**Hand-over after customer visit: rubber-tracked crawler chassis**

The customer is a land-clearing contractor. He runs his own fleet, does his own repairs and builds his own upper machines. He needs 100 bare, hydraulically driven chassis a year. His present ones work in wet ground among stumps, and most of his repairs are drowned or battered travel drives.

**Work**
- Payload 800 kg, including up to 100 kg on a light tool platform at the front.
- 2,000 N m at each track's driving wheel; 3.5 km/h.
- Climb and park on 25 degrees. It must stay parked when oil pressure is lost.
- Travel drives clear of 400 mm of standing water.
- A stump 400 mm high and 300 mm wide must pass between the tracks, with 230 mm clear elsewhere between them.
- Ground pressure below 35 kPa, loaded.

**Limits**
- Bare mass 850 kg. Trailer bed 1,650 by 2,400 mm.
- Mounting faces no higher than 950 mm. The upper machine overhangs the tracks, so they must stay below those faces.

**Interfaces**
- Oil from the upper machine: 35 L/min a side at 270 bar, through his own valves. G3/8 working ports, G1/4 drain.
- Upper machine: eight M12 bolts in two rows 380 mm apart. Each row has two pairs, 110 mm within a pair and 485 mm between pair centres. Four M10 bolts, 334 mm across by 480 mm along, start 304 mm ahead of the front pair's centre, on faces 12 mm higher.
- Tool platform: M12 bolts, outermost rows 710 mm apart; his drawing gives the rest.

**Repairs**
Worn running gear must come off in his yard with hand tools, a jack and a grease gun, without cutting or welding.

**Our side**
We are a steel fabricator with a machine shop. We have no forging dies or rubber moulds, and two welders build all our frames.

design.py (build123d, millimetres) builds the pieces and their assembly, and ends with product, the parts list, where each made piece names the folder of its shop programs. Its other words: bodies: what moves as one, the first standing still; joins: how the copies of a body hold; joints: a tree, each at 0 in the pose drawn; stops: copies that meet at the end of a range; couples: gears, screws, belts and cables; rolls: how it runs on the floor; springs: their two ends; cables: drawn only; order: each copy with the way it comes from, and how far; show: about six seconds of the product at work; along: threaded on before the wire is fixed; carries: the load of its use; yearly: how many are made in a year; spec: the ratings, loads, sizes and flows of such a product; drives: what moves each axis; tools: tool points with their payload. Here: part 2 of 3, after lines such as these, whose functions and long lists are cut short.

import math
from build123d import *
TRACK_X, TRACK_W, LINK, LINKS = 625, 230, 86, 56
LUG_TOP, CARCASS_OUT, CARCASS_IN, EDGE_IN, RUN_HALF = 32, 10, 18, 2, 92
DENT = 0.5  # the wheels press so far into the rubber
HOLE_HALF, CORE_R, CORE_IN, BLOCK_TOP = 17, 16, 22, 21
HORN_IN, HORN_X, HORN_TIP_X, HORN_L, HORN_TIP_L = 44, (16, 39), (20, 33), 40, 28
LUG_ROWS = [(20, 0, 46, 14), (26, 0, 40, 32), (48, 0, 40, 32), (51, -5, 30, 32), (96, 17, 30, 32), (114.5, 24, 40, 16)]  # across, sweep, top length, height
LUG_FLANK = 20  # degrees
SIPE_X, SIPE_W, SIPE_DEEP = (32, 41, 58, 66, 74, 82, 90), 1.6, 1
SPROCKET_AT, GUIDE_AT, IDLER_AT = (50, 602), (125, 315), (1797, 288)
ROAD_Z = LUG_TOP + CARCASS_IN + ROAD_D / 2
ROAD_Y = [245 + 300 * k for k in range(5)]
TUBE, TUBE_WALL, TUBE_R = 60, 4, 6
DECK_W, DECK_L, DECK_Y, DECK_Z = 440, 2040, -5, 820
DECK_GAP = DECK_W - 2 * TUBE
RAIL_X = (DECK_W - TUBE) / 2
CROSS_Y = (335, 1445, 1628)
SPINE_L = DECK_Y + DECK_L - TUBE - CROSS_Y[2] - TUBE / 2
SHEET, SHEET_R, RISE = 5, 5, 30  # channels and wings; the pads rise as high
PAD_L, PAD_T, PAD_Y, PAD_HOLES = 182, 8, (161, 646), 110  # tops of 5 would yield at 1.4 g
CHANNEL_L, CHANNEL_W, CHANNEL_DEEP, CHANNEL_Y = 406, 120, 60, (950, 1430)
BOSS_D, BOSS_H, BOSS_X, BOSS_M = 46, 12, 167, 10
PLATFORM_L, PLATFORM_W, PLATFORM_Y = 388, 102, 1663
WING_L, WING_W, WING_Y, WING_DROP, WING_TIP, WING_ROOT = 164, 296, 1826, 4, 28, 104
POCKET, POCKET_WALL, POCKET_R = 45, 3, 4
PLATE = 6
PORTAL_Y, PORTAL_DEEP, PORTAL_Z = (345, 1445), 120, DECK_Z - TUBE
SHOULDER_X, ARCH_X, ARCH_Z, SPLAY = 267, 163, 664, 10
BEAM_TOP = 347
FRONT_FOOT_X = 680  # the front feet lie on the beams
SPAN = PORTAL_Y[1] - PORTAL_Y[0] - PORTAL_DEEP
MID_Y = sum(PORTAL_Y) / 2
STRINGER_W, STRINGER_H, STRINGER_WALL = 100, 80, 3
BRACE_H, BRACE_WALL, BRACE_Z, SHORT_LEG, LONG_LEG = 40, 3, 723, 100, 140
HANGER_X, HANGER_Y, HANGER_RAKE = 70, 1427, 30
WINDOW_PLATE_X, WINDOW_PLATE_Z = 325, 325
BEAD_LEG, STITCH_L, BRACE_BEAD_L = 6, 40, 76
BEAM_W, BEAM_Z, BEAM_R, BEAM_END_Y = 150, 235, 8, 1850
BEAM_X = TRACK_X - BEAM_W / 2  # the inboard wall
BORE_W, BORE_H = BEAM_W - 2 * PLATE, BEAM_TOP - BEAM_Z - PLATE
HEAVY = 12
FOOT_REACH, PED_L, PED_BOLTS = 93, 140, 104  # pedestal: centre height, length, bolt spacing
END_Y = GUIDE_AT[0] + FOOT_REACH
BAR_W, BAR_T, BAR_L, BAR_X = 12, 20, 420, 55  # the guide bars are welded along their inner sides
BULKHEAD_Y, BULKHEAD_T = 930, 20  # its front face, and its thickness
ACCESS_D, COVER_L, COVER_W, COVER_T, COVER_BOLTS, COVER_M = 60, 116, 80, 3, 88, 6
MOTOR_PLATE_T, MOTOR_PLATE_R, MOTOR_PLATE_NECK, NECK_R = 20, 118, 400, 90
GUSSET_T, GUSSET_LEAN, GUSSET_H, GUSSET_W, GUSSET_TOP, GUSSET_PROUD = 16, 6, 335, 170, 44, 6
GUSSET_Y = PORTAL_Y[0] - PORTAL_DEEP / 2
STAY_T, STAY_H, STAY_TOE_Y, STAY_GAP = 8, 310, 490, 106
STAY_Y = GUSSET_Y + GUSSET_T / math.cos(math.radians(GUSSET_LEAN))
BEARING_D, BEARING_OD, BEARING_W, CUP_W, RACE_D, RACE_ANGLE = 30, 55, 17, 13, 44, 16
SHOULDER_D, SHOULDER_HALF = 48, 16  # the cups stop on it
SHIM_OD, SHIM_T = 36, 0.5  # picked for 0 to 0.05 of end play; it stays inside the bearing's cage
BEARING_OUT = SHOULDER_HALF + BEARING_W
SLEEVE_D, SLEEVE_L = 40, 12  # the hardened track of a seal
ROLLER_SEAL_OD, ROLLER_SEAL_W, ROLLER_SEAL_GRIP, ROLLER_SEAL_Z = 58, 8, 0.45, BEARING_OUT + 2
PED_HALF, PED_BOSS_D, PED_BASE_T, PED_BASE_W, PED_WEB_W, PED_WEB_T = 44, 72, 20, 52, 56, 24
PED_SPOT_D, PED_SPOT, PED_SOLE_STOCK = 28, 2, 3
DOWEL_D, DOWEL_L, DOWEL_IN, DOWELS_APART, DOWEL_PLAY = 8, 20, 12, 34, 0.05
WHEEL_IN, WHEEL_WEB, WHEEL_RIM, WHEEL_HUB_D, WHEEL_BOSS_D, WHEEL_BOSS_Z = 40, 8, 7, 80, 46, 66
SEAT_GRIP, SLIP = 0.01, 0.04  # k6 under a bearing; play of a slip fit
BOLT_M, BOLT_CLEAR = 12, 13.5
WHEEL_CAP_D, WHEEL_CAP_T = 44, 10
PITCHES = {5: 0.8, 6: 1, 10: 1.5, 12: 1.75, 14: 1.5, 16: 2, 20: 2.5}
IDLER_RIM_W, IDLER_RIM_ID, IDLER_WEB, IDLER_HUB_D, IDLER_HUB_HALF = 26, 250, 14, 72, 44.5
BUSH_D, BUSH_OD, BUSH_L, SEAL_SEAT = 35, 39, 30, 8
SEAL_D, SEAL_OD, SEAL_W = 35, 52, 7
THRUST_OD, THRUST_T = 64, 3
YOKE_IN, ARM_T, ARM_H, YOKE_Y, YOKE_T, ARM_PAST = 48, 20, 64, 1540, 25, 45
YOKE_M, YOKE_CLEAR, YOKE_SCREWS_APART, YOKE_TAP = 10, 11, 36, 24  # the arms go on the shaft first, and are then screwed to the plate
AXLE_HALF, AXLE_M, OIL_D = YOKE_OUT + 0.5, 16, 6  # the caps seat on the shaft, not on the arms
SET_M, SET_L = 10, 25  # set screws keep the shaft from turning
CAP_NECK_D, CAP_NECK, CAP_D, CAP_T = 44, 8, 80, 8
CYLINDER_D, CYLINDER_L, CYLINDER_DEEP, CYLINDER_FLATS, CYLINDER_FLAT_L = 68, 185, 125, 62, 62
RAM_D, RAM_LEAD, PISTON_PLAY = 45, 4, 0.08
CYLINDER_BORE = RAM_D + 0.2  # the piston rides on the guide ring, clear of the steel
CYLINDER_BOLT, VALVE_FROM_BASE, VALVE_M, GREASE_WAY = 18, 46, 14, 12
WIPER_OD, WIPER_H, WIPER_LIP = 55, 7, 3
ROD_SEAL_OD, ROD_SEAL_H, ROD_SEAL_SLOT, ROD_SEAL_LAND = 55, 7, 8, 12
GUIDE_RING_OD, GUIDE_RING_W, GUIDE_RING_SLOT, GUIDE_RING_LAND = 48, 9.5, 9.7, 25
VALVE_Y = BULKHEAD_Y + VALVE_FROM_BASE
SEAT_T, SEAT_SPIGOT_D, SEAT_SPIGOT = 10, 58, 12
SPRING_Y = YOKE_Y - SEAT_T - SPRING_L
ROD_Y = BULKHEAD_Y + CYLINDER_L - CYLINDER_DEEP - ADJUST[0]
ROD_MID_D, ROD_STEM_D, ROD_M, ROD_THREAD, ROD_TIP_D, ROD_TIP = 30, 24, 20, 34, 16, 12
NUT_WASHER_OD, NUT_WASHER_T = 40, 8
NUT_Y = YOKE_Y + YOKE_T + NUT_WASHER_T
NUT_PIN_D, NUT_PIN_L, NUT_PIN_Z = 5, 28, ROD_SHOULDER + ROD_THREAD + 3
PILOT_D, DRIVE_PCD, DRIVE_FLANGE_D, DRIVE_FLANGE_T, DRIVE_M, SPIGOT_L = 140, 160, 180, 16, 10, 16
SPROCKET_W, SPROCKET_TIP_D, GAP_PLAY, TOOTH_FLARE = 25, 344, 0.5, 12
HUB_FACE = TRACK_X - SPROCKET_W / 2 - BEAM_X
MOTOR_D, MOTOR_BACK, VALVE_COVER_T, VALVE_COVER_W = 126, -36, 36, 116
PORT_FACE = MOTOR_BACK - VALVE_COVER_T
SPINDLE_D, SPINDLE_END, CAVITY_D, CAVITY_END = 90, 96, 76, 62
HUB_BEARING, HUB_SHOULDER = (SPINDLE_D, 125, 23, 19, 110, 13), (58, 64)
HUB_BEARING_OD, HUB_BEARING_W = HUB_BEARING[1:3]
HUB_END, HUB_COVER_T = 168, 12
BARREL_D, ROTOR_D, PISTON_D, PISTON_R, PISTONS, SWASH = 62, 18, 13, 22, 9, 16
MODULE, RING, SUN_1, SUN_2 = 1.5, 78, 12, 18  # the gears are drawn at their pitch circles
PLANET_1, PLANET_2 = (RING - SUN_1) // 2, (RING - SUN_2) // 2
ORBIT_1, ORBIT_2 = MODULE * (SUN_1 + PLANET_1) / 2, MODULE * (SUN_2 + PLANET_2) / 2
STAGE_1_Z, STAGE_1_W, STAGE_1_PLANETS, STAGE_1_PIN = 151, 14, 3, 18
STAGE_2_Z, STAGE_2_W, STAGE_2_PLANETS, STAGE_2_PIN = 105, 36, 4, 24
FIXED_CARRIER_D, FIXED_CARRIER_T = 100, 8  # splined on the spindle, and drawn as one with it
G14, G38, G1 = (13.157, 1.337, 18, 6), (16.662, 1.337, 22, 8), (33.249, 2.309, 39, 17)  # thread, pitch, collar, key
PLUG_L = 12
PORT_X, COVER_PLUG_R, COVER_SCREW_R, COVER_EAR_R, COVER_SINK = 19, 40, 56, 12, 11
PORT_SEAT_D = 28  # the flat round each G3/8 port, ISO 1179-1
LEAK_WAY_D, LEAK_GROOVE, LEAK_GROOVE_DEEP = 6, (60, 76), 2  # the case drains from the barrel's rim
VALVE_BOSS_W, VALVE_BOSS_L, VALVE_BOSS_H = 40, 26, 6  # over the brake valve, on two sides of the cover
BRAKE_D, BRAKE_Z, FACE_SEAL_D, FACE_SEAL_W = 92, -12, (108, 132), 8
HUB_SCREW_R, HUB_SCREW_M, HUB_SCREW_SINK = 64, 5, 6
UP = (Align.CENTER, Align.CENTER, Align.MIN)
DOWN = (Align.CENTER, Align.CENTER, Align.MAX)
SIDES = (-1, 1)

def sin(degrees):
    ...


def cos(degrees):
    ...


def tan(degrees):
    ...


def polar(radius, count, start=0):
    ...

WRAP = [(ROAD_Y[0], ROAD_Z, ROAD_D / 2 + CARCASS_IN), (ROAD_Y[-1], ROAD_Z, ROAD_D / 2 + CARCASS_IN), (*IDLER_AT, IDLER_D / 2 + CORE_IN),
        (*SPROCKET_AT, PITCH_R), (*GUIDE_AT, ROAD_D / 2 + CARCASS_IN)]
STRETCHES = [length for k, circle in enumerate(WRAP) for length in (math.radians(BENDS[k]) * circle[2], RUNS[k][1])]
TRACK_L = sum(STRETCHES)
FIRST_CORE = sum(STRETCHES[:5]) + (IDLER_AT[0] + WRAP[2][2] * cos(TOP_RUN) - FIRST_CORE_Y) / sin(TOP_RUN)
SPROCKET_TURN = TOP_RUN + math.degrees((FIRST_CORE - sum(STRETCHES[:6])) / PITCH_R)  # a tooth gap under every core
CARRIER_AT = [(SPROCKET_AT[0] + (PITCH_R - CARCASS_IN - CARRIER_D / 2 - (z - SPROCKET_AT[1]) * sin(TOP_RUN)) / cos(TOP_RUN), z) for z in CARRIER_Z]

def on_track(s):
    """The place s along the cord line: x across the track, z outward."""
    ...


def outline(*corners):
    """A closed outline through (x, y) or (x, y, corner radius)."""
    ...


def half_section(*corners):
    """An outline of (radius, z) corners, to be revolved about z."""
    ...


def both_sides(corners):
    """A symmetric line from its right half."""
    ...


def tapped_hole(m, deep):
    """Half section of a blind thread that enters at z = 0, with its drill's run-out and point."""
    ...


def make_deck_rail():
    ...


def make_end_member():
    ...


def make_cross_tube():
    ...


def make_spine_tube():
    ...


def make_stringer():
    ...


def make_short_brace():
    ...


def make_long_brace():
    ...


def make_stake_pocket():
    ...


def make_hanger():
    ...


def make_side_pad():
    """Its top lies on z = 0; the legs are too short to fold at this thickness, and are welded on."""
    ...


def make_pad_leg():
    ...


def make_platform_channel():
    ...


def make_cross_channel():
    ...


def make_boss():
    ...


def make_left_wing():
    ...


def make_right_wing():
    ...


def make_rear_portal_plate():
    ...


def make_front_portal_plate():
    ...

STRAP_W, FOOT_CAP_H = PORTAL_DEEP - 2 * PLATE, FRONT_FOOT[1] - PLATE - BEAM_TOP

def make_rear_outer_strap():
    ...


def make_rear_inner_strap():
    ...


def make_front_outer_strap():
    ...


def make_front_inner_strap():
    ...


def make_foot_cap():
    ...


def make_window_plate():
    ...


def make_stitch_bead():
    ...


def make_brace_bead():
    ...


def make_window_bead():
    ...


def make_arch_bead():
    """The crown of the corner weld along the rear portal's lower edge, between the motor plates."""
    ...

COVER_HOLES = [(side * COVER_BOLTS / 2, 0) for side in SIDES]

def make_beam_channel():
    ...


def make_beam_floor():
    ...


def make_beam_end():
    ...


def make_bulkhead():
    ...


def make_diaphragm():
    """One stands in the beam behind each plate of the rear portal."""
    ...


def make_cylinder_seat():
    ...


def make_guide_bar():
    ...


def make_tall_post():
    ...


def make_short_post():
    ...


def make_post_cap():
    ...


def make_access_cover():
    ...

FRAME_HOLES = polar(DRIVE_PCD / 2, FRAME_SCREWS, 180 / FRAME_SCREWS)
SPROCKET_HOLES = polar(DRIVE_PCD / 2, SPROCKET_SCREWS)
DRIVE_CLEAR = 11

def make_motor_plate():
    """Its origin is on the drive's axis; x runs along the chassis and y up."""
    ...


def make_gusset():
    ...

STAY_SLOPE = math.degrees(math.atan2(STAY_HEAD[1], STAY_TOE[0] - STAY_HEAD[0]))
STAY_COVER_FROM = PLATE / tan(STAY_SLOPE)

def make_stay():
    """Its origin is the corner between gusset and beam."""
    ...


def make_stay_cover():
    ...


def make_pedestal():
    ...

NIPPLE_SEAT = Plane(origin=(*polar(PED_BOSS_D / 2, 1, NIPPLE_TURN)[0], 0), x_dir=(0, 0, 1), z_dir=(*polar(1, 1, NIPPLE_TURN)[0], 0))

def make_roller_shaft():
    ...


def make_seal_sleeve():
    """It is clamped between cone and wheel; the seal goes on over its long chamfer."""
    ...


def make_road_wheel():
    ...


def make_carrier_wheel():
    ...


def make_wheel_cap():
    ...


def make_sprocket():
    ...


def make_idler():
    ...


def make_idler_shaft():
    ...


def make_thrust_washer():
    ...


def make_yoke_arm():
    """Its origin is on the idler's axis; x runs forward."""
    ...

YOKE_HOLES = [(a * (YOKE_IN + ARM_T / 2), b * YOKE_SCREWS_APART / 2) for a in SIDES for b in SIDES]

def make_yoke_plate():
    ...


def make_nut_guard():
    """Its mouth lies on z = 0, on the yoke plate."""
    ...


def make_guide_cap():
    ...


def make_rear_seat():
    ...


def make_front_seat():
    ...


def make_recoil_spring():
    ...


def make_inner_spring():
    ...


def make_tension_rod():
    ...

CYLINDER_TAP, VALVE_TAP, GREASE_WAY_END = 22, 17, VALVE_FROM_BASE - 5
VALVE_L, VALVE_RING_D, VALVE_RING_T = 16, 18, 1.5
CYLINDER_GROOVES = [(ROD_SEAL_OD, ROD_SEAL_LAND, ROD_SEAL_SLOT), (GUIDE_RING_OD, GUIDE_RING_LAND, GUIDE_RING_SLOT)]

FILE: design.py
def make_grease_cylinder():
    """Its base lies on z = 0; the valve is on +y and the bolt on -y."""
    r, floor, wiper = CYLINDER_BORE / 2, CYLINDER_L - CYLINDER_DEEP, CYLINDER_L - WIPER_H
    with BuildPart() as cylinder:
        revolve(half_section((0, 0), (CYLINDER_D / 2 - 1, 0), (CYLINDER_D / 2, 1), (CYLINDER_D / 2, CYLINDER_L - 1), (CYLINDER_D / 2 - 1, CYLINDER_L),
                             (WIPER_OD / 2 + 0.5, CYLINDER_L), (WIPER_OD / 2, CYLINDER_L - 0.5), (WIPER_OD / 2, wiper), (r + 1, wiper), (r, wiper - 1), (r, floor),
                             (GREASE_WAY / 2, floor), (GREASE_WAY / 2, GREASE_WAY_END), (0, GREASE_WAY_END - GREASE_WAY / 2 * tan(20))))
        for d, land, slot in CYLINDER_GROOVES:
            with Locations((0, 0, CYLINDER_L - land)):
                Cylinder(d / 2, slot, align=DOWN, mode=Mode.SUBTRACT)
        with Locations(*[(0, side * (CYLINDER_FLATS / 2 + 5), 0) for side in SIDES]):
            Box(CYLINDER_D, 10, CYLINDER_FLAT_L, align=UP, mode=Mode.SUBTRACT)
        for side, z, m, deep in ((1, VALVE_FROM_BASE, VALVE_M, VALVE_TAP), (-1, CYLINDER_BOLT, BOLT_M, CYLINDER_TAP)):
            mouth = Plane(origin=(0, side * CYLINDER_FLATS / 2, z), z_dir=(0, side, 0))
            revolve(mouth * tapped_hole(m, deep), Axis(mouth.origin, mouth.z_dir), mode=Mode.SUBTRACT)
        with Locations((0, 0, VALVE_FROM_BASE)):
            Cylinder(2.5, CYLINDER_D, rotation=(-90, 0, 0), align=UP, mode=Mode.SUBTRACT)
    return cylinder.part


# ---------------------------------------------------------------- bought: the rubber track
def make_track():
    """Two corded bands, tied by forged cores with guide horns; each core carries a row of swept lugs."""
    step, root = TRACK_L / LINKS, -2
    with BuildLine() as path:
        for k, (y, z, r) in enumerate(WRAP):
            start = sum(STRETCHES[:2 * k])
            ThreePointArc(*[on_track(start + f * STRETCHES[2 * k]).origin for f in (0, 0.5, 1)])
            Line(on_track(start + STRETCHES[2 * k]).origin, on_track(start + STRETCHES[2 * k] + STRETCHES[2 * k + 1]).origin)
    with BuildPart() as core:
        with BuildSketch(Plane.YZ):
            with Locations((0, CORE_R - CORE_IN)):
                Circle(CORE_R)
            add(outline((-CORE_R, CORE_R - CORE_IN), (CORE_R, CORE_R - CORE_IN), (CORE_R + 2, CARCASS_OUT + 2), (CORE_R - 1, BLOCK_TOP), (1 - CORE_R, BLOCK_TOP), (-CORE_R - 2, CARCASS_OUT + 2)))
        extrude(amount=HOLE_HALF + 1, both=True)
        for side in SIDES:
            loft([Plane.XY.offset(-z) * Pos(side * sum(x) / 2, 0) * outline(*both_sides([((x[1] - x[0]) / 2, -length / 2), ((x[1] - x[0]) / 2, length / 2)]))
                  for z, x, length in ((CARCASS_IN - 4, HORN_X, HORN_L), (HORN_IN, HORN_TIP_X, HORN_TIP_L))], ruled=True)
    cores = [FIRST_CORE + k * step for k in range(LINKS)]

    def lug_section(s, x, length, high):
        foot = length / 2 + (high - root) * tan(LUG_FLANK)
        return Wire.make_polygon([on_track(s + along).from_local_coords((x, 0, z)) for along, z in ((-foot, root), (foot, root), (length / 2, high), (-length / 2, high))])

    def sipe(s, x):
        """A straight V, long enough to cross a lug that is bent round a wheel."""
        return Solid.make_loft([Wire.make_polygon([on_track(s + along).from_local_coords((x + a, 0, LUG_TOP + b)) for a, b in ((0, -SIPE_DEEP), (SIPE_W, SIPE_DEEP), (-SIPE_W, SIPE_DEEP))])
                                for along in (-LINK / 3, LINK / 3)], ruled=True)

    def lug(s, side):
        block = Solid.make_loft([lug_section(s + side * sweep, side * x, length, high) for x, sweep, length, high in LUG_ROWS], ruled=True)
        return block.cut(*[sipe(s, side * x) for x in SIPE_X])

    lugs = [lug(s, side) for s in cores for side in SIDES]
    with BuildPart() as track:
        for side in SIDES:
            band = outline(*[(side * x, z) for x, z in ((HOLE_HALF, -CARCASS_IN - DENT), (RUN_HALF, -CARCASS_IN - DENT), (TRACK_W / 2, -EDGE_IN), (TRACK_W / 2, CARCASS_OUT), (HOLE_HALF, CARCASS_OUT))])
            sweep(on_track(0).location * Plane.XZ.location * band, path.wire())
        add([*lugs, *[on_track(s).location * core.part.solid() for s in cores]], clean=False)
    return track.part


# ---------------------------------------------------------------- bought: the travel drive, along z from its frame flange
def ring(bore, outside, z0, z1):
    with BuildPart() as part:
        revolve(half_section((bore / 2, z0), (outside / 2, z0), (outside / 2, z1), (bore / 2, z1)))
    return part.part


def cup(bore, outside, width, cup_width, race, angle):
    """A taper roller bearing's outer ring, its back on z = 0."""
    with BuildPart() as part:
        revolve(half_section((race / 2, 0), (outside / 2, 0, 1), (outside / 2, cup_width), (race / 2 + cup_width * tan(angle), cup_width)))
    return part.part


def cone(bore, outside, width, cup_width, race, angle):
    """Its inner ring, the back on z = width; rollers and cage are drawn as one with it"""
    rollers = [(race / 2 + z * tan(angle) - 0.05, z) for z in (2, cup_width)]
    with BuildPart() as part:
        revolve(half_section((bore / 2, 0), (bore / 2 + 3, 0), *rollers, (race / 2 - 1, width - 2), (race / 2 - 1, width), (bore / 2, width, 1)))
    return part.part


COVER_SCREWS, HUB_SCREWS = polar(COVER_SCREW_R, 4, 45), polar(HUB_SCREW_R, 8, 22.5)
PLANETS_1, PLANETS_2 = polar(ORBIT_1, STAGE_1_PLANETS), polar(ORBIT_2, STAGE_2_PLANETS)
PORTS = [(Plane(origin=(side * PORT_X, VALVE_COVER_W / 2, MOTOR_BACK - VALVE_COVER_T / 2), z_dir=(0, 1, 0)), G38) for side in SIDES]
DRAIN = (Plane(origin=(0, -VALVE_COVER_W / 2, MOTOR_BACK - VALVE_COVER_T / 2), z_dir=(0, -1, 0)), G14)
SPOOL = (Plane(origin=(0, 0, PORT_FACE), z_dir=(0, 0, -1)), G1)
OIL_PLUGS = [(Plane(origin=(0, side * COVER_PLUG_R, HUB_END + HUB_COVER_T)), G38) for side in SIDES]


def make_drive_housing():
    spigot, neck, step, carrier = (PILOT_D - SLIP) / 2, DRIVE_FLANGE_T + FACE_SEAL_W - 1, HUB_SHOULDER[0] - HUB_BEARING_W, SPINDLE_END + FIXED_CARRIER_T
    with BuildPart() as housing:
        revolve(half_section((BRAKE_D / 2, MOTOR_BACK), (MOTOR_D / 2, MOTOR_BACK), (MOTOR_D / 2, -20), (spigot - 1, -SPIGOT_L - 1), (spigot, -SPIGOT_L), (spigot, 0), (DRIVE_FLANGE_D / 2, 0),
                             (DRIVE_FLANGE_D / 2, DRIVE_FLANGE_T), (FACE_SEAL_D[0] / 2, DRIVE_FLANGE_T), (FACE_SEAL_D[0] / 2, neck), (SPINDLE_D / 2 + 5, neck), (SPINDLE_D / 2 + 5, step),
                             (SPINDLE_D / 2, step), (SPINDLE_D / 2, SPINDLE_END), (FIXED_CARRIER_D / 2, SPINDLE_END), (FIXED_CARRIER_D / 2, carrier), (ROTOR_D / 2 + 0.05, carrier),
                             (ROTOR_D / 2 + 0.05, CAVITY_END), (CAVITY_D / 2, CAVITY_END), (CAVITY_D / 2, BRAKE_Z), (BRAKE_D / 2, BRAKE_Z)))
        with Locations(*[(x, y, MOTOR_BACK) for x, y in COVER_SCREWS]):
            Cylinder(COVER_EAR_R, -MOTOR_BACK - SPIGOT_L - 1, align=UP)
            Cylinder(DRIVE_M / 2, 18, align=UP, mode=Mode.SUBTRACT)
        with Locations((0, 0, MOTOR_BACK)):
            Cylinder(BRAKE_D / 2, BRAKE_Z - MOTOR_BACK, align=UP, mode=Mode.SUBTRACT)
        with Locations(*FRAME_HOLES):
            Cylinder(DRIVE_M / 2, DRIVE_FLANGE_T, align=UP, mode=Mode.SUBTRACT)
        with Locations(*[(x, y, carrier) for x, y in PLANETS_2]):
            Cylinder(STAGE_2_PIN / 2, STAGE_2_Z + STAGE_2_W - carrier, align=UP)
    return housing.part


def make_valve_cover():
    with BuildPart() as cover:
        with BuildSketch(Plane.XY.offset(PORT_FACE)):
            Circle(MOTOR_D / 2)
            Rectangle(VALVE_COVER_W, VALVE_COVER_W, mode=Mode.INTERSECT)
            Rectangle(2 * PORT_X + PORT_SEAT_D, VALVE_COVER_W / 2, align=(Align.CENTER, Align.MIN))
            with Locations(*COVER_SCREWS):
                Circle(COVER_EAR_R)
        extrude(amount=VALVE_COVER_T)
        with BuildSketch(Plane.YZ):
            with Locations((0, MOTOR_BACK - VALVE_COVER_T / 2)):
                RectangleRounded(VALVE_BOSS_W, VALVE_BOSS_L, 3)
        extrude(amount=VALVE_COVER_W / 2 + VALVE_BOSS_H, both=True)
        with Locations(*[Location((x, y, PORT_FACE)) * FLIP for x, y in COVER_SCREWS]):
            CounterBoreHole(DRIVE_CLEAR / 2, 8.5, COVER_SINK)
        for mouth, thread in (*PORTS, DRAIN, SPOOL):
            with Locations(mouth):
                Cylinder(thread[0] / 2, PLUG_L + 4, align=DOWN, mode=Mode.SUBTRACT)
        for side in SIDES:  # the working ports lead to the barrel's face
            with Locations((side * PORT_X, 0, MOTOR_BACK - VALVE_COVER_T / 2 + 4)):
                Cylinder(4, VALVE_COVER_W / 2 - PLUG_L, rotation=(-90, 0, 0), align=UP, mode=Mode.SUBTRACT)
            with Locations((side * PISTON_R, 0, MOTOR_BACK)):
                Cylinder(5, VALVE_COVER_T / 2, align=DOWN, mode=Mode.SUBTRACT)
        with Locations((0, 0, MOTOR_BACK)):
            Cylinder(ROTOR_D / 2 + 0.05, 12, align=DOWN, mode=Mode.SUBTRACT)
        add(ring(*LEAK_GROOVE, MOTOR_BACK - LEAK_GROOVE_DEEP, MOTOR_BACK), mode=Mode.SUBTRACT)
        with Locations((0, -sum(LEAK_GROOVE) / 4, MOTOR_BACK)):  # the groove leads to the drain port
            Cylinder(LEAK_WAY_D / 2, VALVE_COVER_T / 2 + LEAK_WAY_D, align=DOWN, mode=Mode.SUBTRACT)
        with Locations(DRAIN[0]):
            Cylinder(LEAK_WAY_D / 2 + 1, (VALVE_COVER_W - LEAK_GROOVE[0]) / 2, align=DOWN, mode=Mode.SUBTRACT)
    return cover.part


def make_motor_rotor():
    """Shaft, cylinder barrel, nine pistons and the first sun."""
    with BuildPart() as rotor:
        revolve(half_section((0, MOTOR_BACK - 10), (ROTOR_D / 2, MOTOR_BACK - 10), (ROTOR_D / 2, MOTOR_BACK + 0.1), (BARREL_D / 2, MOTOR_BACK + 0.1), (BARREL_D / 2, 16), (ROTOR_D / 2, 16),
                             (ROTOR_D / 2, STAGE_1_Z + STAGE_1_W), (0, STAGE_1_Z + STAGE_1_W)))
        with Locations(*[(x, y, 16) for x, y in polar(PISTON_R, PISTONS)]):
            Cylinder(PISTON_D / 2, 18, align=UP)
    return rotor.part


def make_swash_plate():
    with BuildPart() as plate:
        add(ring(ROTOR_D + 6, CAVITY_D, 20, CAVITY_END))
        split(bisect_by=Plane(origin=(0, 0, 44), z_dir=(sin(SWASH), 0, cos(SWASH))))
    return plate.part


def make_brake_pack():
    """Spring-applied discs and their release piston."""
    with BuildPart() as pack:
        add(ring(BARREL_D + 0.4, BRAKE_D, MOTOR_BACK, BRAKE_Z))
        for z in range(MOTOR_BACK + 10, BRAKE_Z - 2, 4):
            add(ring(BARREL_D, BRAKE_D - 14, z, z + 1), mode=Mode.SUBTRACT)
    return pack.part


def make_hub_bearing_inner():
    return cone(*HUB_BEARING)


def make_hub_bearing_outer():
    return cup(*HUB_BEARING)


RING_NUT = ((0, 0, HUB_SHOULDER[1] + HUB_BEARING_W), (0, 0, SPINDLE_END - 1))


def make_ring_nut():
    return ring(SPINDLE_D, SPINDLE_D + 18, RING_NUT[0][2], RING_NUT[1][2])


def make_fixed_seal_ring():
    return ring(FACE_SEAL_D[0], FACE_SEAL_D[1] - 1, DRIVE_FLANGE_T, DRIVE_FLANGE_T + FACE_SEAL_W)


def make_turning_seal_ring():
    return ring(*FACE_SEAL_D, DRIVE_FLANGE_T + FACE_SEAL_W, DRIVE_FLANGE_T + 2 * FACE_SEAL_W)


def make_drive_hub():
    pilot, flange, shroud, seal = (PILOT_D - SLIP) / 2, HUB_FACE - DRIVE_FLANGE_T, 73, DRIVE_FLANGE_T + 2 * FACE_SEAL_W
    between, gear = HUB_SHOULDER, MODULE * RING / 2 + 0.2
    with BuildPart() as hub:
        revolve(half_section((FACE_SEAL_D[1] / 2, DRIVE_FLANGE_T + 1), (shroud, DRIVE_FLANGE_T + 1), (shroud, flange), (DRIVE_FLANGE_D / 2, flange), (DRIVE_FLANGE_D / 2, HUB_FACE), (pilot, HUB_FACE),
                             (pilot, HUB_FACE + SPROCKET_W), (pilot - 1, HUB_FACE + SPROCKET_W + 2), (pilot - 1, HUB_END), (gear, HUB_END), (gear, SPINDLE_END), (HUB_BEARING_OD / 2, SPINDLE_END),
                             (HUB_BEARING_OD / 2, between[1]), (gear, between[1]), (gear, between[0]), (HUB_BEARING_OD / 2, between[0]), (HUB_BEARING_OD / 2, seal), (FACE_SEAL_D[1] / 2, seal)))
        with Locations(*[(x, y, flange) for x, y in SPROCKET_HOLES]):
            Cylinder(DRIVE_M / 2, DRIVE_FLANGE_T, align=UP, mode=Mode.SUBTRACT)
        with Locations(*[(x, y, HUB_END) for x, y in HUB_SCREWS]):
            Hole(HUB_SCREW_M / 2, 14)
    return hub.part


def make_hub_cover():
    r, top = PILOT_D / 2 - 1, HUB_END + HUB_COVER_T
    with BuildPart() as cover:
        button = STAGE_1_Z + STAGE_1_W + 0.3  # takes the sun's thrust
        revolve(half_section((0, button), (8, button), (8, HUB_END), (r, HUB_END), (r, top), (26, top), (24, top - 2), (0, top - 2)))
        for mouth, thread in OIL_PLUGS:
            with Locations(mouth):
                Hole(thread[0] / 2)
        with Locations(*[(x, y, top) for x, y in HUB_SCREWS]):
            CounterBoreHole(2.75, 4.5, HUB_SCREW_SINK)
    return cover.part


def make_planet_carrier():
    """The first stage's carrier, in one with the second sun."""
    foot, disc = SPINDLE_END + FIXED_CARRIER_T + 0.2, (STAGE_2_Z + STAGE_2_W + 2, STAGE_1_Z - 0.2)
    with BuildPart() as carrier:
        revolve(half_section((ROTOR_D / 2 + 0.1, foot), (MODULE * SUN_2 / 2, foot), (MODULE * SUN_2 / 2, disc[0]), (48, disc[0]), (48, disc[1]), (ROTOR_D / 2 + 0.1, disc[1])))
        with Locations(*[(x, y, disc[1]) for x, y in PLANETS_1]):
            Cylinder(STAGE_1_PIN / 2, HUB_END - 1 - disc[1], align=UP)
    return carrier.part


def make_first_planet():
    return ring(STAGE_1_PIN + 0.1, MODULE * PLANET_1 - 0.4, 0, STAGE_1_W)


def make_second_planet():
    return ring(STAGE_2_PIN + 0.1, MODULE * PLANET_2 - 0.4, 0, STAGE_2_W)


# ---------------------------------------------------------------- bought: standard parts
def plug(thread):
    """DIN 908."""
    d, pitch, collar, key = thread
    with BuildPart() as part:
        Cylinder(d / 2, PLUG_L, align=DOWN)
        Cylinder(collar / 2, 3, align=UP)
        chamfer(part.edges().group_by(Axis.Z)[-1], 0.5)
        with BuildSketch(Plane.XY.offset(3)):
            RegularPolygon(key / 2, 6, major_radius=False)
        extrude(amount=-7.5, mode=Mode.SUBTRACT)
    return part.part


def hexagon(flats, high):
    with BuildPart() as head:
        with BuildSketch():
            RegularPolygon(flats / 2, 6, major_radius=False)
        extrude(amount=high)
        corner, edge = flats / 2 / cos(30), 0.062 * flats
        revolve(half_section((0, 0), (flats / 2, 0), (corner + 0.01, edge), (corner + 0.01, high - edge), (flats / 2, high), (0, high)), mode=Mode.INTERSECT)
    return head.part


HEADS = {6: (10, 4), 12: (18, 7.5), 16: (24, 10)}


def hex_bolt(m, length):
    """ISO 4017."""
    with BuildPart() as bolt:
        Cylinder(m / 2, length, align=DOWN)
        chamfer(bolt.edges().sort_by(Axis.Z)[0], 0.6)
        add(hexagon(*HEADS[m]))
    return bolt.part


SOCKET_HEADS = {5: (8.5, 4), 10: (16, 8)}


def cap_screw(m, length):
    """ISO 4762."""
    head, key = SOCKET_HEADS[m]
    with BuildPart() as screw:
        revolve(half_section((0, -length), (m / 2 - 0.6, -length), (m / 2, 0.6 - length), (m / 2, 0), (head / 2, 0), (head / 2, 0.9 * m), (head / 2 - 0.09 * m, m), (0, m)))
        with BuildSketch(Plane.XY.offset(m)):
            RegularPolygon(key / 2, 6, major_radius=False)
        extrude(amount=-0.55 * m, mode=Mode.SUBTRACT)
    return screw.part


def make_set_screw():
    """ISO 4026."""
    r = SET_M / 2
    with BuildPart() as screw:
        revolve(half_section((0, 0), (r - 0.8, 0), (r, -0.8), (r, 1.5 - SET_L), (r - 1.5, -SET_L), (0, -SET_L)))
        with BuildSketch():
            RegularPolygon(5 / 2, 6, major_radius=False)
        extrude(amount=-6, mode=Mode.SUBTRACT)
    return screw.part


def make_lock_nut():
    """ISO 7040 M20."""
    with BuildPart() as nut:
        add(hexagon(30, 18))
        with Locations((0, 0, 18)):
            Cone(14.1, 12, 6, align=UP)
        Hole(ROD_M / 2)
    return nut.part


def make_grease_valve():
    with BuildPart() as valve:
        add(hexagon(19, 10))
        Cylinder(VALVE_M / 2, VALVE_L, align=DOWN)
        revolve(half_section((0, 10), (3, 10), (2.45, 12), (2.45, 14), (3.25, 15), (3.25, 16), (1.6, 19), (0, 19)))
        with Locations((0, 0, 8)):
            Cylinder(1.5, 30, align=DOWN, mode=Mode.SUBTRACT)
    return valve.part


def make_shaft_seal():
    """The air side lies on z = 0."""
    r, h, w = SEAL_D / 2, (SEAL_OD - SEAL_D) / 2, SEAL_W
    case = [(0.93, 0), (1, 0.1), (1, 0.9), (0.93, 1), (0.76, 1), (0.72, 0.95), (0.72, 0.28)]
    lips = [(0.3, 0.28), (0.25, 0.42), (0.36, 0.8), (0.3, 0.95), (0.23, 0.95), (0, 0.72), (0.205, 0.28), (0.2, 0.18), (0, 0.1), (0, 0.04), (0.22, 0)]
    with BuildPart() as seal:
        revolve(half_section(*[(r + a * h, b * w) for a, b in case], *[(r + a * w, b * w) for a, b in lips]))
    return seal.part


def make_rod_seal():
    """A U-cup whose lips open to +z; they are drawn free, and press on rod and groove."""
    r, w = RAM_D / 2, (ROD_SEAL_OD - RAM_D) / 2
    section = [(0.5, 0.55), (0.3, 1), (0.12, 1), (-0.08, 0.82), (0.05, 0.4), (0.07, 0), (0.93, 0), (0.95, 0.4), (1.06, 0.82), (0.88, 1), (0.7, 1)]
    with BuildPart() as seal:
        revolve(half_section(*[(r + a * w, b * ROD_SEAL_H) for a, b in section]))
    return seal.part


def make_wiper():
    """Its back lies on z = 0; the lip is drawn free, and presses on the piston."""
    r, out = RAM_D / 2, WIPER_OD / 2
    with BuildPart() as wiper:
        revolve(half_section((r + 1, 0), (out, 0), (out, WIPER_H), (r + 2.5, WIPER_H), (r + 0.8, WIPER_H + WIPER_LIP), (r - 0.3, WIPER_H + WIPER_LIP), (r + 1, WIPER_H - 2)))
    return wiper.part


def make_guide_ring():
    with BuildPart() as guide:
        add(ring(RAM_D, GUIDE_RING_OD, 0, GUIDE_RING_W))
        Box(GUIDE_RING_OD, 2, GUIDE_RING_W, align=(Align.MIN, Align.CENTER, Align.MIN), mode=Mode.SUBTRACT)
    return guide.part


def make_roller_seal():
    """Its back lies on z = 0. The three lips press on the sleeve and lean outward: they shut against mud, and let fresh grease through into the labyrinth."""
    r, out, w = SLEEVE_D / 2, ROLLER_SEAL_OD / 2, ROLLER_SEAL_W
    lips = [corner for z in (6.5, 4.5, 2.5) for corner in ((r + 3, z - 1), (r - ROLLER_SEAL_GRIP, z + 0.5), (r - ROLLER_SEAL_GRIP, z), (r + 3, z - 2))]
    with BuildPart() as seal:
        revolve(half_section((r + 3, 0), (out - 0.5, 0), (out, 0.8), (out, w), (out - 2, w), (out - 2, 2), (r + 4.5, 2), (r + 4.5, 5.5), *lips))
    return seal.part


ROLLER_BEARING = (BEARING_D, BEARING_OD, BEARING_W, CUP_W, RACE_D, RACE_ANGLE)


def make_bearing_inner():
    return cone(*ROLLER_BEARING)


def make_bearing_outer():
    return cup(*ROLLER_BEARING)


def make_bearing_shim():
    return ring(BEARING_D + 0.1, SHIM_OD, 0, SHIM_T)


GREASE_NIPPLE_D = 6  # thread, major diameter
GREASE_NIPPLE_DEEP = 5.5  # length of the thread
GREASE_NIPPLE_AF = 7  # hexagon, across flats
GREASE_NIPPLE_BODY = 3  # height of the hexagon
GREASE_NIPPLE_ANGLE = 0  # the head's lean from the thread's axis
GREASE_NIPPLE_Z = 3  # height at which the head's axis leaves the thread's
GREASE_NIPPLE_OUT = 0  # along the head's axis to its foot
GREASE_NIPPLE_HEAD = 6.5  # diameter of the head's bead, which the coupler grips


def make_grease_nipple_nipple():
    lean = math.radians(GREASE_NIPPLE_ANGLE)
    along = (math.sin(lean), 0, math.cos(lean))
    with BuildPart() as nipple:
        Cylinder(GREASE_NIPPLE_D / 2, GREASE_NIPPLE_DEEP, align=(Align.CENTER, Align.CENTER, Align.MAX))
        chamfer(nipple.edges().group_by(Axis.Z)[0], 0.6)
        with BuildSketch():
            RegularPolygon(GREASE_NIPPLE_AF / 2, 6, major_radius=False, rotation=30)  # a flat faces +x
        extrude(amount=GREASE_NIPPLE_BODY)
        with BuildSketch(Plane(origin=(0, 0, GREASE_NIPPLE_Z), x_dir=(along[2], 0, -along[0]), z_dir=(0, -1, 0))):  # half the head
            f = GREASE_NIPPLE_OUT
            Polygon((0, 0), (3, 0), (3, f), (2.45, f + 1.4), (2.45, f + 2.8), (GREASE_NIPPLE_HEAD / 2, f + 3.8), (GREASE_NIPPLE_HEAD / 2, f + 4.9), (1.6, f + 7.5), (0, f + 7.5), align=None)
        revolve(axis=Axis((0, 0, GREASE_NIPPLE_Z), along))
        with Locations(Plane(origin=(0, 0, GREASE_NIPPLE_Z), x_dir=(along[2], 0, -along[0]), z_dir=along).offset(GREASE_NIPPLE_OUT + 7.5)):
            Cylinder(1, 1, mode=Mode.SUBTRACT)
            with Locations((0, 0, -0.9)):
                Sphere(0.9)  # the ball that closes it
        with Locations((0, 0, -GREASE_NIPPLE_DEEP)):
            Cylinder(1.25, GREASE_NIPPLE_DEEP + GREASE_NIPPLE_Z, align=(Align.CENTER, Align.CENTER, Align.MIN), mode=Mode.SUBTRACT)
    return nipple.part


def make_dowel():
    """ISO 2338."""
    with BuildPart() as dowel:
        Cylinder(DOWEL_D / 2, DOWEL_L, align=UP)
        chamfer(dowel.edges().filter_by(GeomType.CIRCLE), 0.8)
    return dowel.part


def make_nut_pin():
    """ISO 8752."""
    with BuildPart() as pin:
        Cylinder(NUT_PIN_D / 2, NUT_PIN_L, align=DOWN)
        chamfer(pin.edges().filter_by(GeomType.CIRCLE), 0.6)
        Hole(NUT_PIN_D / 2 - 1)
        Box(0.7, NUT_PIN_D, NUT_PIN_L, align=(Align.CENTER, Align.MAX, Align.MAX), mode=Mode.SUBTRACT)
    return pin.part


def make_idler_bush():
    return ring(BUSH_D, BUSH_OD, 0, BUSH_L)


def make_valve_ring():
    return ring(VALVE_M + 0.2, VALVE_RING_D, 0, VALVE_RING_T)


def make_nut_washer():
    return ring(ROD_M + 1, NUT_WASHER_OD, 0, NUT_WASHER_T)


# ---------------------------------------------------------------- places
def across(side, y, z, x=TRACK_X):
    """z points outboard and y up."""
    return Location(Plane(origin=(side * x, y, z), x_dir=(0, side, 0), z_dir=(side, 0, 0)))


def forward(side, y, z=IDLER_AT[1]):
    """In the middle of a beam: z points forward and y up."""
    return Location(Plane(origin=(side * TRACK_X, y, z), x_dir=(-1, 0, 0), z_dir=(0, 1, 0)))


def at_z(z):
    return Location((0, 0, z))


FLIP = Location((0, 0, 0), (0, 180, 0))
UPRIGHT = Location((0, 0, 0), (90, 0, 0))
# Each roller: its name, its centre, and the way to its pedestal's sole in degrees from +y toward +z.
ROLLER_SET = [*[(f"road roller {k + 1}", (y, ROAD_Z), 90) for k, y in enumerate(ROAD_Y)], ("guide roller", GUIDE_AT, 0), *[(f"carrier roller {k + 1}", at, 270) for k, at in enumerate(CARRIER_AT)]]
ROAD_COUNT = len(ROAD_Y) + 1
ROLLERS = [across(1, *at, side * TRACK_X) * Rot(0, 0, way - 90) for side in SIDES for _, at, way in ROLLER_SET]
ROLLER_ENDS = [place * end for place in ROLLERS for end in (FLIP, Location())]
IS_CARRIER = [k // 2 % len(ROLLER_SET) >= ROAD_COUNT for k in range(len(ROLLER_ENDS))]
DRIVES = [across(side, *SPROCKET_AT, BEAM_X) for side in SIDES]
HUBS = [place * Rot(0, 0, SPROCKET_TURN if side > 0 else 180 - SPROCKET_TURN) for side, place in zip(SIDES, DRIVES)]
HUB_BEARINGS = [place * end for place in DRIVES for end in (at_z(HUB_SHOULDER[0]) * FLIP, at_z(HUB_SHOULDER[1]))]
IDLERS = [across(1, *IDLER_AT, side * TRACK_X) for side in SIDES]
IDLER_ENDS = [place * end for place in IDLERS for end in (FLIP, Location())]
PORTALS, PORTAL_FACES = [Location((0, y, 0)) * UPRIGHT for y in PORTAL_Y], (STRAP_W / 2, -PORTAL_DEEP / 2)
DECK_MID = DECK_Z - TUBE / 2
BRACE_OFF = TUBE / 2 * sin(45)


def brace_place(side, y, way, leg):
    """In the corner between a stringer and a portal's face at y; way is the side of the portal that it lies on."""
    reach = leg / 2 - BRACE_OFF
    return Location((side * (DECK_GAP / 2 - reach), y + way * reach, BRACE_Z), (0, 0, math.degrees(math.atan2(-way, side)) - 90))


def gusset_place(side):
    x = BEAM_X - MOTOR_PLATE_T - GUSSET_PROUD
    return Location((side * x, GUSSET_Y, BEAM_TOP), (90 + GUSSET_LEAN, 0, 0)) * at_z(-GUSSET_T / 2) * (FLIP if side < 0 else Location())


def bead_place(x, y, z, way):
    """On a floor at z, against a wall at y; way is the side of the wall that it lies on."""
    return Location((x, y, z), (0, 0, 90 - 90 * way))


# Each bead: the piece that it lies on, and its place.
STITCHES = [*[(f"Deck rail-{k + 1}", bead_place(side * x, y + way * length / 2, DECK_Z, way)) for k, side in enumerate(SIDES)
              for x, length, rows in ((RAIL_X, PAD_L, PAD_Y), ((CHANNEL_L - STITCH_L) / 2, CHANNEL_W, CHANNEL_Y)) for y in rows for way in SIDES],
            *[("Cross tube-3", bead_place(n * (DECK_GAP - STITCH_L) / 2, PLATFORM_Y - PLATFORM_W / 2, DECK_Z, -1)) for n in (-1, 0, 1)],
            *[("Rear outer strap-1", bead_place(0, CROSS_Y[0] + way * TUBE / 2, PORTAL_Z, way)) for way in SIDES]]
BRACE_BEADS = [(f"{name} brace-{k + 1}", bead_place(side * (DECK_GAP / 2 - leg + TUBE * sin(45)), MID_Y - way * SPAN / 2, BRACE_Z + BRACE_H / 2, way))
               for name, way, leg in (("Short", 1, SHORT_LEG), ("Long", -1, LONG_LEG)) for k, side in enumerate(SIDES)]
WINDOW_BEADS = [(f"Window plate-{k + 1}", bead_place(side * (BEAM_X + WINDOW_PLATE_X) / 2, MID_Y - way * SPAN / 2, WINDOW_PLATE_Z + PLATE, way)) for k, side in enumerate(SIDES) for way in SIDES]


if __name__ == "__main__":
    def copies(piece, places):
        return [place * piece for place in places]

    def on_beams(y, z, x=0):
        return [Location((side * TRACK_X + x, y, z)) for side in SIDES]

    g38_plug, m12x30 = plug(G38), hex_bolt(BOLT_M, 30)
    assembly = Compound(children=[
        *copies(make_beam_channel(), on_beams(0, BEAM_TOP)),  # Beam channel
        *copies(make_beam_floor(), on_beams(0, BEAM_Z - HEAVY)),  # Beam floor
        *copies(make_beam_end(), [forward(side, END_Y, BEAM_Z) for side in SIDES]),  # Beam end
        *copies(make_bulkhead(), [forward(side, BULKHEAD_Y - BULKHEAD_T, BEAM_Z) for side in SIDES]),  # Bulkhead
        *copies(make_diaphragm(), [forward(side, PORTAL_Y[0] + y, BEAM_Z) for side in SIDES for y in PORTAL_FACES]),  # Diaphragm
        *copies(make_cylinder_seat(), on_beams(BULKHEAD_Y + CYLINDER_BOLT, BEAM_Z)),  # Cylinder seat
        *copies(make_guide_bar(), [Location((side * TRACK_X + a * BAR_X, BEAM_END_Y - BAR_L / 2, BEAM_Z + BORE_H / 2 + b * (BORE_H - BAR_T) / 2)) for side in SIDES for b in (1, -1) for a in SIDES]),  # Guide bar
        *copies(make_tall_post(), on_beams(CARRIER_AT[0][0], BEAM_TOP)),  # Tall post
        *copies(make_short_post(), on_beams(CARRIER_AT[1][0], BEAM_TOP)),  # Short post
        *copies(make_post_cap(), [Location((side * TRACK_X, y, z - FOOT_REACH - HEAVY)) for side in SIDES for y, z in CARRIER_AT]),  # Post cap
        *copies(make_motor_plate(), [across(1, *SPROCKET_AT, side * (BEAM_X - MOTOR_PLATE_T / 2)) for side in SIDES]),  # Motor plate
        *copies(make_gusset(), [gusset_place(side) for side in SIDES]),  # Gusset
        *copies(make_stay(), [across(1, STAY_Y, BEAM_TOP, side * TRACK_X + a * (STAY_GAP + STAY_T) / 2) for side in SIDES for a in SIDES]),  # Stay
        *copies(make_stay_cover(), [place * Rot(180 - STAY_SLOPE, 0, 0) * Pos(0, STAY_COVER_FROM) for place in on_beams(STAY_TOE_Y, BEAM_TOP)]),  # Stay cover

        *copies(make_rear_portal_plate(), [PORTALS[0] * at_z(z) for z in PORTAL_FACES]),  # Rear portal plate
        PORTALS[0] * make_rear_outer_strap(),  # Rear outer strap-1
        PORTALS[0] * make_rear_inner_strap(),  # Rear inner strap-1
        *copies(make_front_portal_plate(), [PORTALS[1] * at_z(z) for z in PORTAL_FACES]),  # Front portal plate
        PORTALS[1] * make_front_outer_strap(),  # Front outer strap-1
        PORTALS[1] * make_front_inner_strap(),  # Front inner strap-1
        *copies(make_foot_cap(), [across(side, PORTAL_Y[1], BEAM_TOP + FOOT_CAP_H / 2, FRONT_FOOT_X - PLATE) for side in SIDES]),  # Foot cap
        *copies(make_window_plate(), [at_z(WINDOW_PLATE_Z + PLATE) * FLIP, at_z(WINDOW_PLATE_Z)]),  # Window plate
        *copies(make_stringer(), [Location((side * (DECK_GAP + STRINGER_W) / 2, MID_Y, PORTAL_Z - STRINGER_H / 2), (0, 0, 90)) for side in SIDES]),  # Stringer
        *copies(make_short_brace(), [brace_place(side, MID_Y - SPAN / 2, 1, SHORT_LEG) for side in SIDES]),  # Short brace
        *copies(make_long_brace(), [brace_place(side, MID_Y + SPAN / 2, -1, LONG_LEG) for side in SIDES]),  # Long brace
        *copies(make_hanger(), [Location(Plane(origin=(side * HANGER_X, HANGER_Y, ARCH_Z), x_dir=(0, sin(HANGER_RAKE), -cos(HANGER_RAKE)), z_dir=(1, 0, 0))) for side in SIDES]),  # Hanger
        *copies(make_deck_rail(), [Location((side * RAIL_X, DECK_Y + DECK_L / 2, DECK_MID), (0, 0, side * 90)) for side in SIDES]),  # Deck rail
        *copies(make_end_member(), [Location((0, DECK_Y + TUBE / 2, DECK_MID)), Location((0, DECK_Y + DECK_L - TUBE / 2, DECK_MID), (0, 0, 180))]),  # End member
        *copies(make_cross_tube(), [Location((0, y, DECK_MID)) for y in CROSS_Y]),  # Cross tube
        Location((0, CROSS_Y[2] + (TUBE + SPINE_L) / 2, DECK_MID), (0, 0, 90)) * make_spine_tube(),  # Spine tube-1
        *copies(make_side_pad(), [Location((side * RAIL_X, y, DECK_Z + RISE)) for side in SIDES for y in PAD_Y]),  # Side pad
        *copies(make_pad_leg(), [Location((side * RAIL_X, y + way * (PAD_L - PAD_T) / 2, DECK_Z)) for side in SIDES for y in PAD_Y for way in SIDES]),  # Pad leg
        *copies(make_cross_channel(), [Location((0, y, DECK_Z + RISE)) for y in CHANNEL_Y]),  # Cross channel
        *copies(make_boss(), [Location((side * BOSS_X, y, DECK_Z + RISE)) for y in CHANNEL_Y for side in SIDES]),  # Boss
        Location((0, PLATFORM_Y, DECK_Z + RISE)) * make_platform_channel(),  # Platform channel-1
        Location((-DECK_W / 2, WING_Y, DECK_Z - WING_DROP)) * make_left_wing(),  # Left wing-1
        Location((DECK_W / 2, WING_Y, DECK_Z - WING_DROP)) * make_right_wing(),  # Right wing-1
        *copies(make_stake_pocket(), [Location((side * (DECK_W + POCKET) / 2, y, PORTAL_Z)) for side in SIDES for y in PORTAL_Y]),  # Stake pocket
        *copies(make_stitch_bead(), [place for _, place in STITCHES]),  # Stitch bead
        *copies(make_brace_bead(), [place for _, place in BRACE_BEADS]),  # Brace bead
        *copies(make_window_bead(), [place for _, place in WINDOW_BEADS]),  # Window bead
        PORTALS[0] * at_z(PORTAL_DEEP / 2) * make_arch_bead(),  # Arch bead-1
        *copies(make_access_cover(), on_beams(VALVE_Y, BEAM_TOP)),  # Access cover
        *copies(hex_bolt(COVER_M, 10), [Location((side * TRACK_X + x, VALVE_Y, BEAM_TOP + COVER_T)) for side in SIDES for x, _ in COVER_HOLES]),  # Cover bolt
        *copies(make_pedestal(), ROLLERS),  # Pedestal
        *copies(m12x30, [place * Location((side * PED_BOLTS / 2, FOOT_REACH - PED_BASE_T + PED_SPOT, 0)) * UPRIGHT for place in ROLLERS for side in SIDES]),  # Pedestal bolt
        *copies(make_dowel(), [place * Location((0, FOOT_REACH - DOWEL_IN + DOWEL_L, side * DOWELS_APART / 2)) * UPRIGHT for place in ROLLERS for side in SIDES]),  # Dowel
        *copies(make_grease_nipple_nipple(), [place * NIPPLE_SEAT.location for place in ROLLERS]),  # Grease nipple
        *copies(make_roller_shaft(), [place * at_z(-SHIM_T / 2) for place in ROLLERS]),  # Roller shaft
        *copies(make_bearing_shim(), [place * at_z(SHOULDER_HALF - SHIM_T) for place in ROLLERS]),  # Bearing shim
        *copies(make_bearing_inner(), [end * at_z(SHOULDER_HALF) for end in ROLLER_ENDS]),  # Bearing inner ring
        *copies(make_bearing_outer(), [end * at_z(SHOULDER_HALF) for end in ROLLER_ENDS]),  # Bearing outer ring
        *copies(make_seal_sleeve(), [end * at_z(BEARING_OUT) for end in ROLLER_ENDS]),  # Seal sleeve
        *copies(make_roller_seal(), [end * at_z(ROLLER_SEAL_Z) for end in ROLLER_ENDS]),  # Roller seal
        *copies(make_shaft_seal(), [end * at_z(IDLER_HUB_HALF - SEAL_SEAT + SEAL_W) * FLIP for end in IDLER_ENDS]),  # Shaft seal
        *copies(make_road_wheel(), [end for end, carrier in zip(ROLLER_ENDS, IS_CARRIER) if not carrier]),  # Road wheel
        *copies(make_carrier_wheel(), [end for end, carrier in zip(ROLLER_ENDS, IS_CARRIER) if carrier]),  # Carrier wheel
        *copies(make_wheel_cap(), [end * at_z(WHEEL_BOSS_Z) for end in ROLLER_ENDS]),  # Wheel cap
        *copies(m12x30, [end * at_z(WHEEL_BOSS_Z + WHEEL_CAP_T) for end in ROLLER_ENDS]),  # Wheel bolt
        *copies(make_idler(), IDLERS),  # Idler
        *copies(make_idler_bush(), [end * at_z(IDLER_HUB_HALF - SEAL_SEAT - 1 - BUSH_L) for end in IDLER_ENDS]),  # Idler bush
        *copies(make_idler_shaft(), IDLERS),  # Idler shaft
        *copies(make_thrust_washer(), [end * at_z(YOKE_IN - THRUST_T) for end in IDLER_ENDS]),  # Thrust washer
        *copies(make_yoke_arm(), [place * at_z(side * (YOKE_IN + ARM_T / 2)) * Rot(90 + 90 * side, 0, 0) for place in IDLERS for side in SIDES]),  # Yoke arm
        *copies(make_set_screw(), [place * Location(((BUSH_D - SLIP) / 2 + SET_L, 0, side * (YOKE_IN + ARM_T / 2)), (0, 90, 0)) for place in IDLERS for side in SIDES]),  # Set screw
        *copies(make_yoke_plate(), [forward(side, YOKE_Y) for side in SIDES]),  # Yoke plate
        *copies(cap_screw(YOKE_M, 45), [forward(side, YOKE_Y) * Location((x, y, 0)) * FLIP for side in SIDES for x, y in YOKE_HOLES]),  # Yoke screw
        *copies(make_guide_cap(), [end * at_z(AXLE_HALF) for end in IDLER_ENDS]),  # Guide cap
        *copies(hex_bolt(AXLE_M, 40), [end * at_z(AXLE_HALF + CAP_NECK + CAP_T) for end in IDLER_ENDS]),  # Idler bolt
        *copies(make_front_seat(), [forward(side, YOKE_Y) * FLIP for side in SIDES]),  # Front seat
        *copies(make_recoil_spring(), [forward(side, SPRING_Y) for side in SIDES]),  # Recoil spring
        *copies(make_inner_spring(), [forward(side, SPRING_Y + SEAT_SPIGOT) for side in SIDES]),  # Inner spring
        *copies(make_rear_seat(), [forward(side, SPRING_Y - SEAT_T) for side in SIDES]),  # Rear seat
        *copies(make_tension_rod(), [forward(side, ROD_Y) for side in SIDES]),  # Tension rod
        *copies(make_nut_washer(), [forward(side, NUT_Y - NUT_WASHER_T) for side in SIDES]),  # Nut washer
        *copies(make_lock_nut(), [forward(side, NUT_Y) for side in SIDES]),  # Lock nut
        *copies(make_nut_guard(), [forward(side, YOKE_Y + YOKE_T) for side in SIDES]),  # Nut guard
        *copies(make_nut_pin(), on_beams(ROD_Y + NUT_PIN_Z, IDLER_AT[1] + NUT_PIN_L / 2)),  # Nut pin
        *copies(make_grease_cylinder(), [forward(side, BULKHEAD_Y) for side in SIDES]),  # Grease cylinder
        *copies(make_rod_seal(), [forward(side, BULKHEAD_Y + CYLINDER_L - ROD_SEAL_LAND) * FLIP for side in SIDES]),  # Rod seal
        *copies(make_guide_ring(), [forward(side, BULKHEAD_Y + CYLINDER_L - GUIDE_RING_LAND) * FLIP for side in SIDES]),  # Guide ring
        *copies(make_wiper(), [forward(side, BULKHEAD_Y + CYLINDER_L - WIPER_H) for side in SIDES]),  # Wiper
        *copies(make_valve_ring(), on_beams(VALVE_Y, IDLER_AT[1] + CYLINDER_FLATS / 2)),  # Valve ring
        *copies(make_grease_valve(), on_beams(VALVE_Y, IDLER_AT[1] + CYLINDER_FLATS / 2 + VALVE_RING_T)),  # Grease valve
        *copies(hex_bolt(BOLT_M, 50), [place * FLIP for place in on_beams(BULKHEAD_Y + CYLINDER_BOLT, BEAM_Z - HEAVY)]),  # Cylinder bolt
        *copies(make_drive_housing(), DRIVES),  # Drive housing
        *copies(make_valve_cover(), DRIVES),  # Valve cover
        *copies(make_motor_rotor(), DRIVES),  # Motor rotor
        *copies(make_swash_plate(), DRIVES),  # Swash plate
        *copies(make_brake_pack(), DRIVES),  # Brake pack
        *copies(make_hub_bearing_inner(), HUB_BEARINGS),  # Hub bearing inner ring
        *copies(make_hub_bearing_outer(), HUB_BEARINGS),  # Hub bearing outer ring
        *copies(make_ring_nut(), DRIVES),  # Ring nut
        *copies(make_fixed_seal_ring(), DRIVES),  # Fixed seal ring
        *copies(make_turning_seal_ring(), DRIVES),  # Turning seal ring
        *copies(cap_screw(DRIVE_M, 40), [place * Location((x, y, PORT_FACE + COVER_SINK)) * FLIP for place in DRIVES for x, y in COVER_SCREWS]),  # Valve cover screw
        *copies(cap_screw(HUB_SCREW_M, 16), [place * Location((x, y, HUB_END + HUB_COVER_T - HUB_SCREW_SINK)) for place in HUBS for x, y in HUB_SCREWS]),  # Hub cover screw
        *copies(make_drive_hub(), HUBS),  # Drive hub
        *copies(make_hub_cover(), HUBS),  # Hub cover
        *copies(make_planet_carrier(), DRIVES),  # Planet carrier
        *copies(make_first_planet(), [place * Location((x, y, STAGE_1_Z)) for place in DRIVES for x, y in PLANETS_1]),  # First planet
        *copies(make_second_planet(), [place * Location((x, y, STAGE_2_Z)) for place in DRIVES for x, y in PLANETS_2]),  # Second planet
        *copies(g38_plug, [place * mouth.location for place in DRIVES for mouth, _ in PORTS]),  # Port plug
        *copies(plug(G14), [place * DRAIN[0].location for place in DRIVES]),  # Drain plug
        *copies(plug(G1), [place * SPOOL[0].location for place in DRIVES]),  # Spool plug
        *copies(g38_plug, [place * mouth.location for place in HUBS for mouth, _ in OIL_PLUGS]),  # Oil plug
        *copies(make_sprocket(), [place * at_z(HUB_FACE) for place in HUBS]),  # Sprocket
        *copies(cap_screw(DRIVE_M, 35), [place * Location((x, y, -MOTOR_PLATE_T)) * FLIP for place in DRIVES for x, y in FRAME_HOLES]),  # Drive screw
        *copies(cap_screw(DRIVE_M, 40), [place * Location((x, y, HUB_FACE + SPROCKET_W)) for place in HUBS for x, y in SPROCKET_HOLES]),  # Sprocket screw
        *copies(make_track(), on_beams(0, 0)),  # Track
    ])


# ---------------------------------------------------------------- product
BLACK, RUBBER = "#1b1b1e paint", "#39383b rubber"
S235, S355, C45, IRON, ALLOY = "mild steel S235", "structural steel S355", "steel C45", "ductile iron", "alloy steel 42CrMo4"
DRIVE = "hydraulic travel drive: axial piston motor 15 cm3 with spring brake and planetary reducer 39:1, 2000 N m, 270 bar"
SIDE_NAMES = ("left", "right")
X, Y, Z = [1, 0, 0], [0, 1, 0], [0, 0, 1]
BACK, BELOW = [0, -1, 0], [0, 0, -1]


def thread(d, start, end, male=False, pitch=None):
    return {"male": male, "d": d, "pitch": pitch or PITCHES[d], "from": list(start), "to": list(end)}


def port(mouth, size):
    return thread(size[0], mouth.origin, mouth.origin - mouth.z_dir * PLUG_L, pitch=size[1])


def plug_entry(name, size, finish):
    return {"bought": f"screw plug DIN908 {name}, steel, hexagon socket {size[3]}", "material": S235, "finish": finish, "threads": [thread(size[0], (0, 0, 0), (0, 0, -PLUG_L), True, size[1])]}


def made(material, *names, finish=BLACK):
    return {name: {"folder": name.lower().replace(" ", "_"), "material": material, "finish": finish} for name in names}


def of_drive(grams, finish="steel", **more):
    return {"bought": DRIVE, "material": "steel", "finish": finish, "grams": grams, **more}


pieces = {
    **made(S355, "Deck rail", "End member", "Cross tube", "Spine tube", "Stringer", "Short brace", "Long brace", "Stake pocket", "Hanger", "Rear portal plate", "Front portal plate", "Foot cap", "Window plate", "Beam floor", "Beam end",
           "Bulkhead", "Diaphragm", "Cylinder seat", "Guide bar", "Tall post", "Short post", "Post cap", "Motor plate", "Gusset", "Stay", "Stay cover", "Yoke arm", "Yoke plate", "Front seat", "Nut guard"),
    **made(S235, "Side pad", "Pad leg", "Cross channel", "Platform channel", "Boss", "Left wing", "Right wing", "Rear outer strap", "Rear inner strap", "Front outer strap", "Front inner strap", "Beam channel", "Access cover"),
    **made(S355, "Wheel cap", finish="blackened steel"),
    **made(IRON, "Pedestal", "Road wheel", "Carrier wheel"),
    **made(ALLOY, "Sprocket", "Idler"),
    **made(C45, "Guide cap", "Rear seat", "Grease cylinder"),
    **made(C45, "Idler shaft", finish="steel"),
    **made(ALLOY, "Roller shaft", finish="steel"),
    **made("bearing steel 100Cr6", "Seal sleeve", finish="steel"),
    **made(ALLOY, "Tension rod", finish="chrome"),
    **made("phosphor bronze", "Thrust washer", finish="phosphor bronze"),
    **made("spring steel", "Recoil spring", "Inner spring"),
    # The track is moulded to this pitch and length by a track maker.
    "Track": {"bought": f"rubber track {TRACK_W} x {LINK} x {LINKS}, endless, with steel cords and forged cores", "material": "rubber", "finish": RUBBER, "grams": 72000},
    "Drive housing": of_drive(8100, BLACK, threads=[*[thread(DRIVE_M, (x, y, 0), (x, y, DRIVE_FLANGE_T)) for x, y in FRAME_HOLES],
                                                    *[thread(DRIVE_M, (x, y, MOTOR_BACK), (x, y, MOTOR_BACK + 18)) for x, y in COVER_SCREWS], thread(SPINDLE_D, *RING_NUT, True, 1.5)]),
    "Valve cover": of_drive(3100, BLACK, threads=[port(*p) for p in (*PORTS, DRAIN, SPOOL)]),
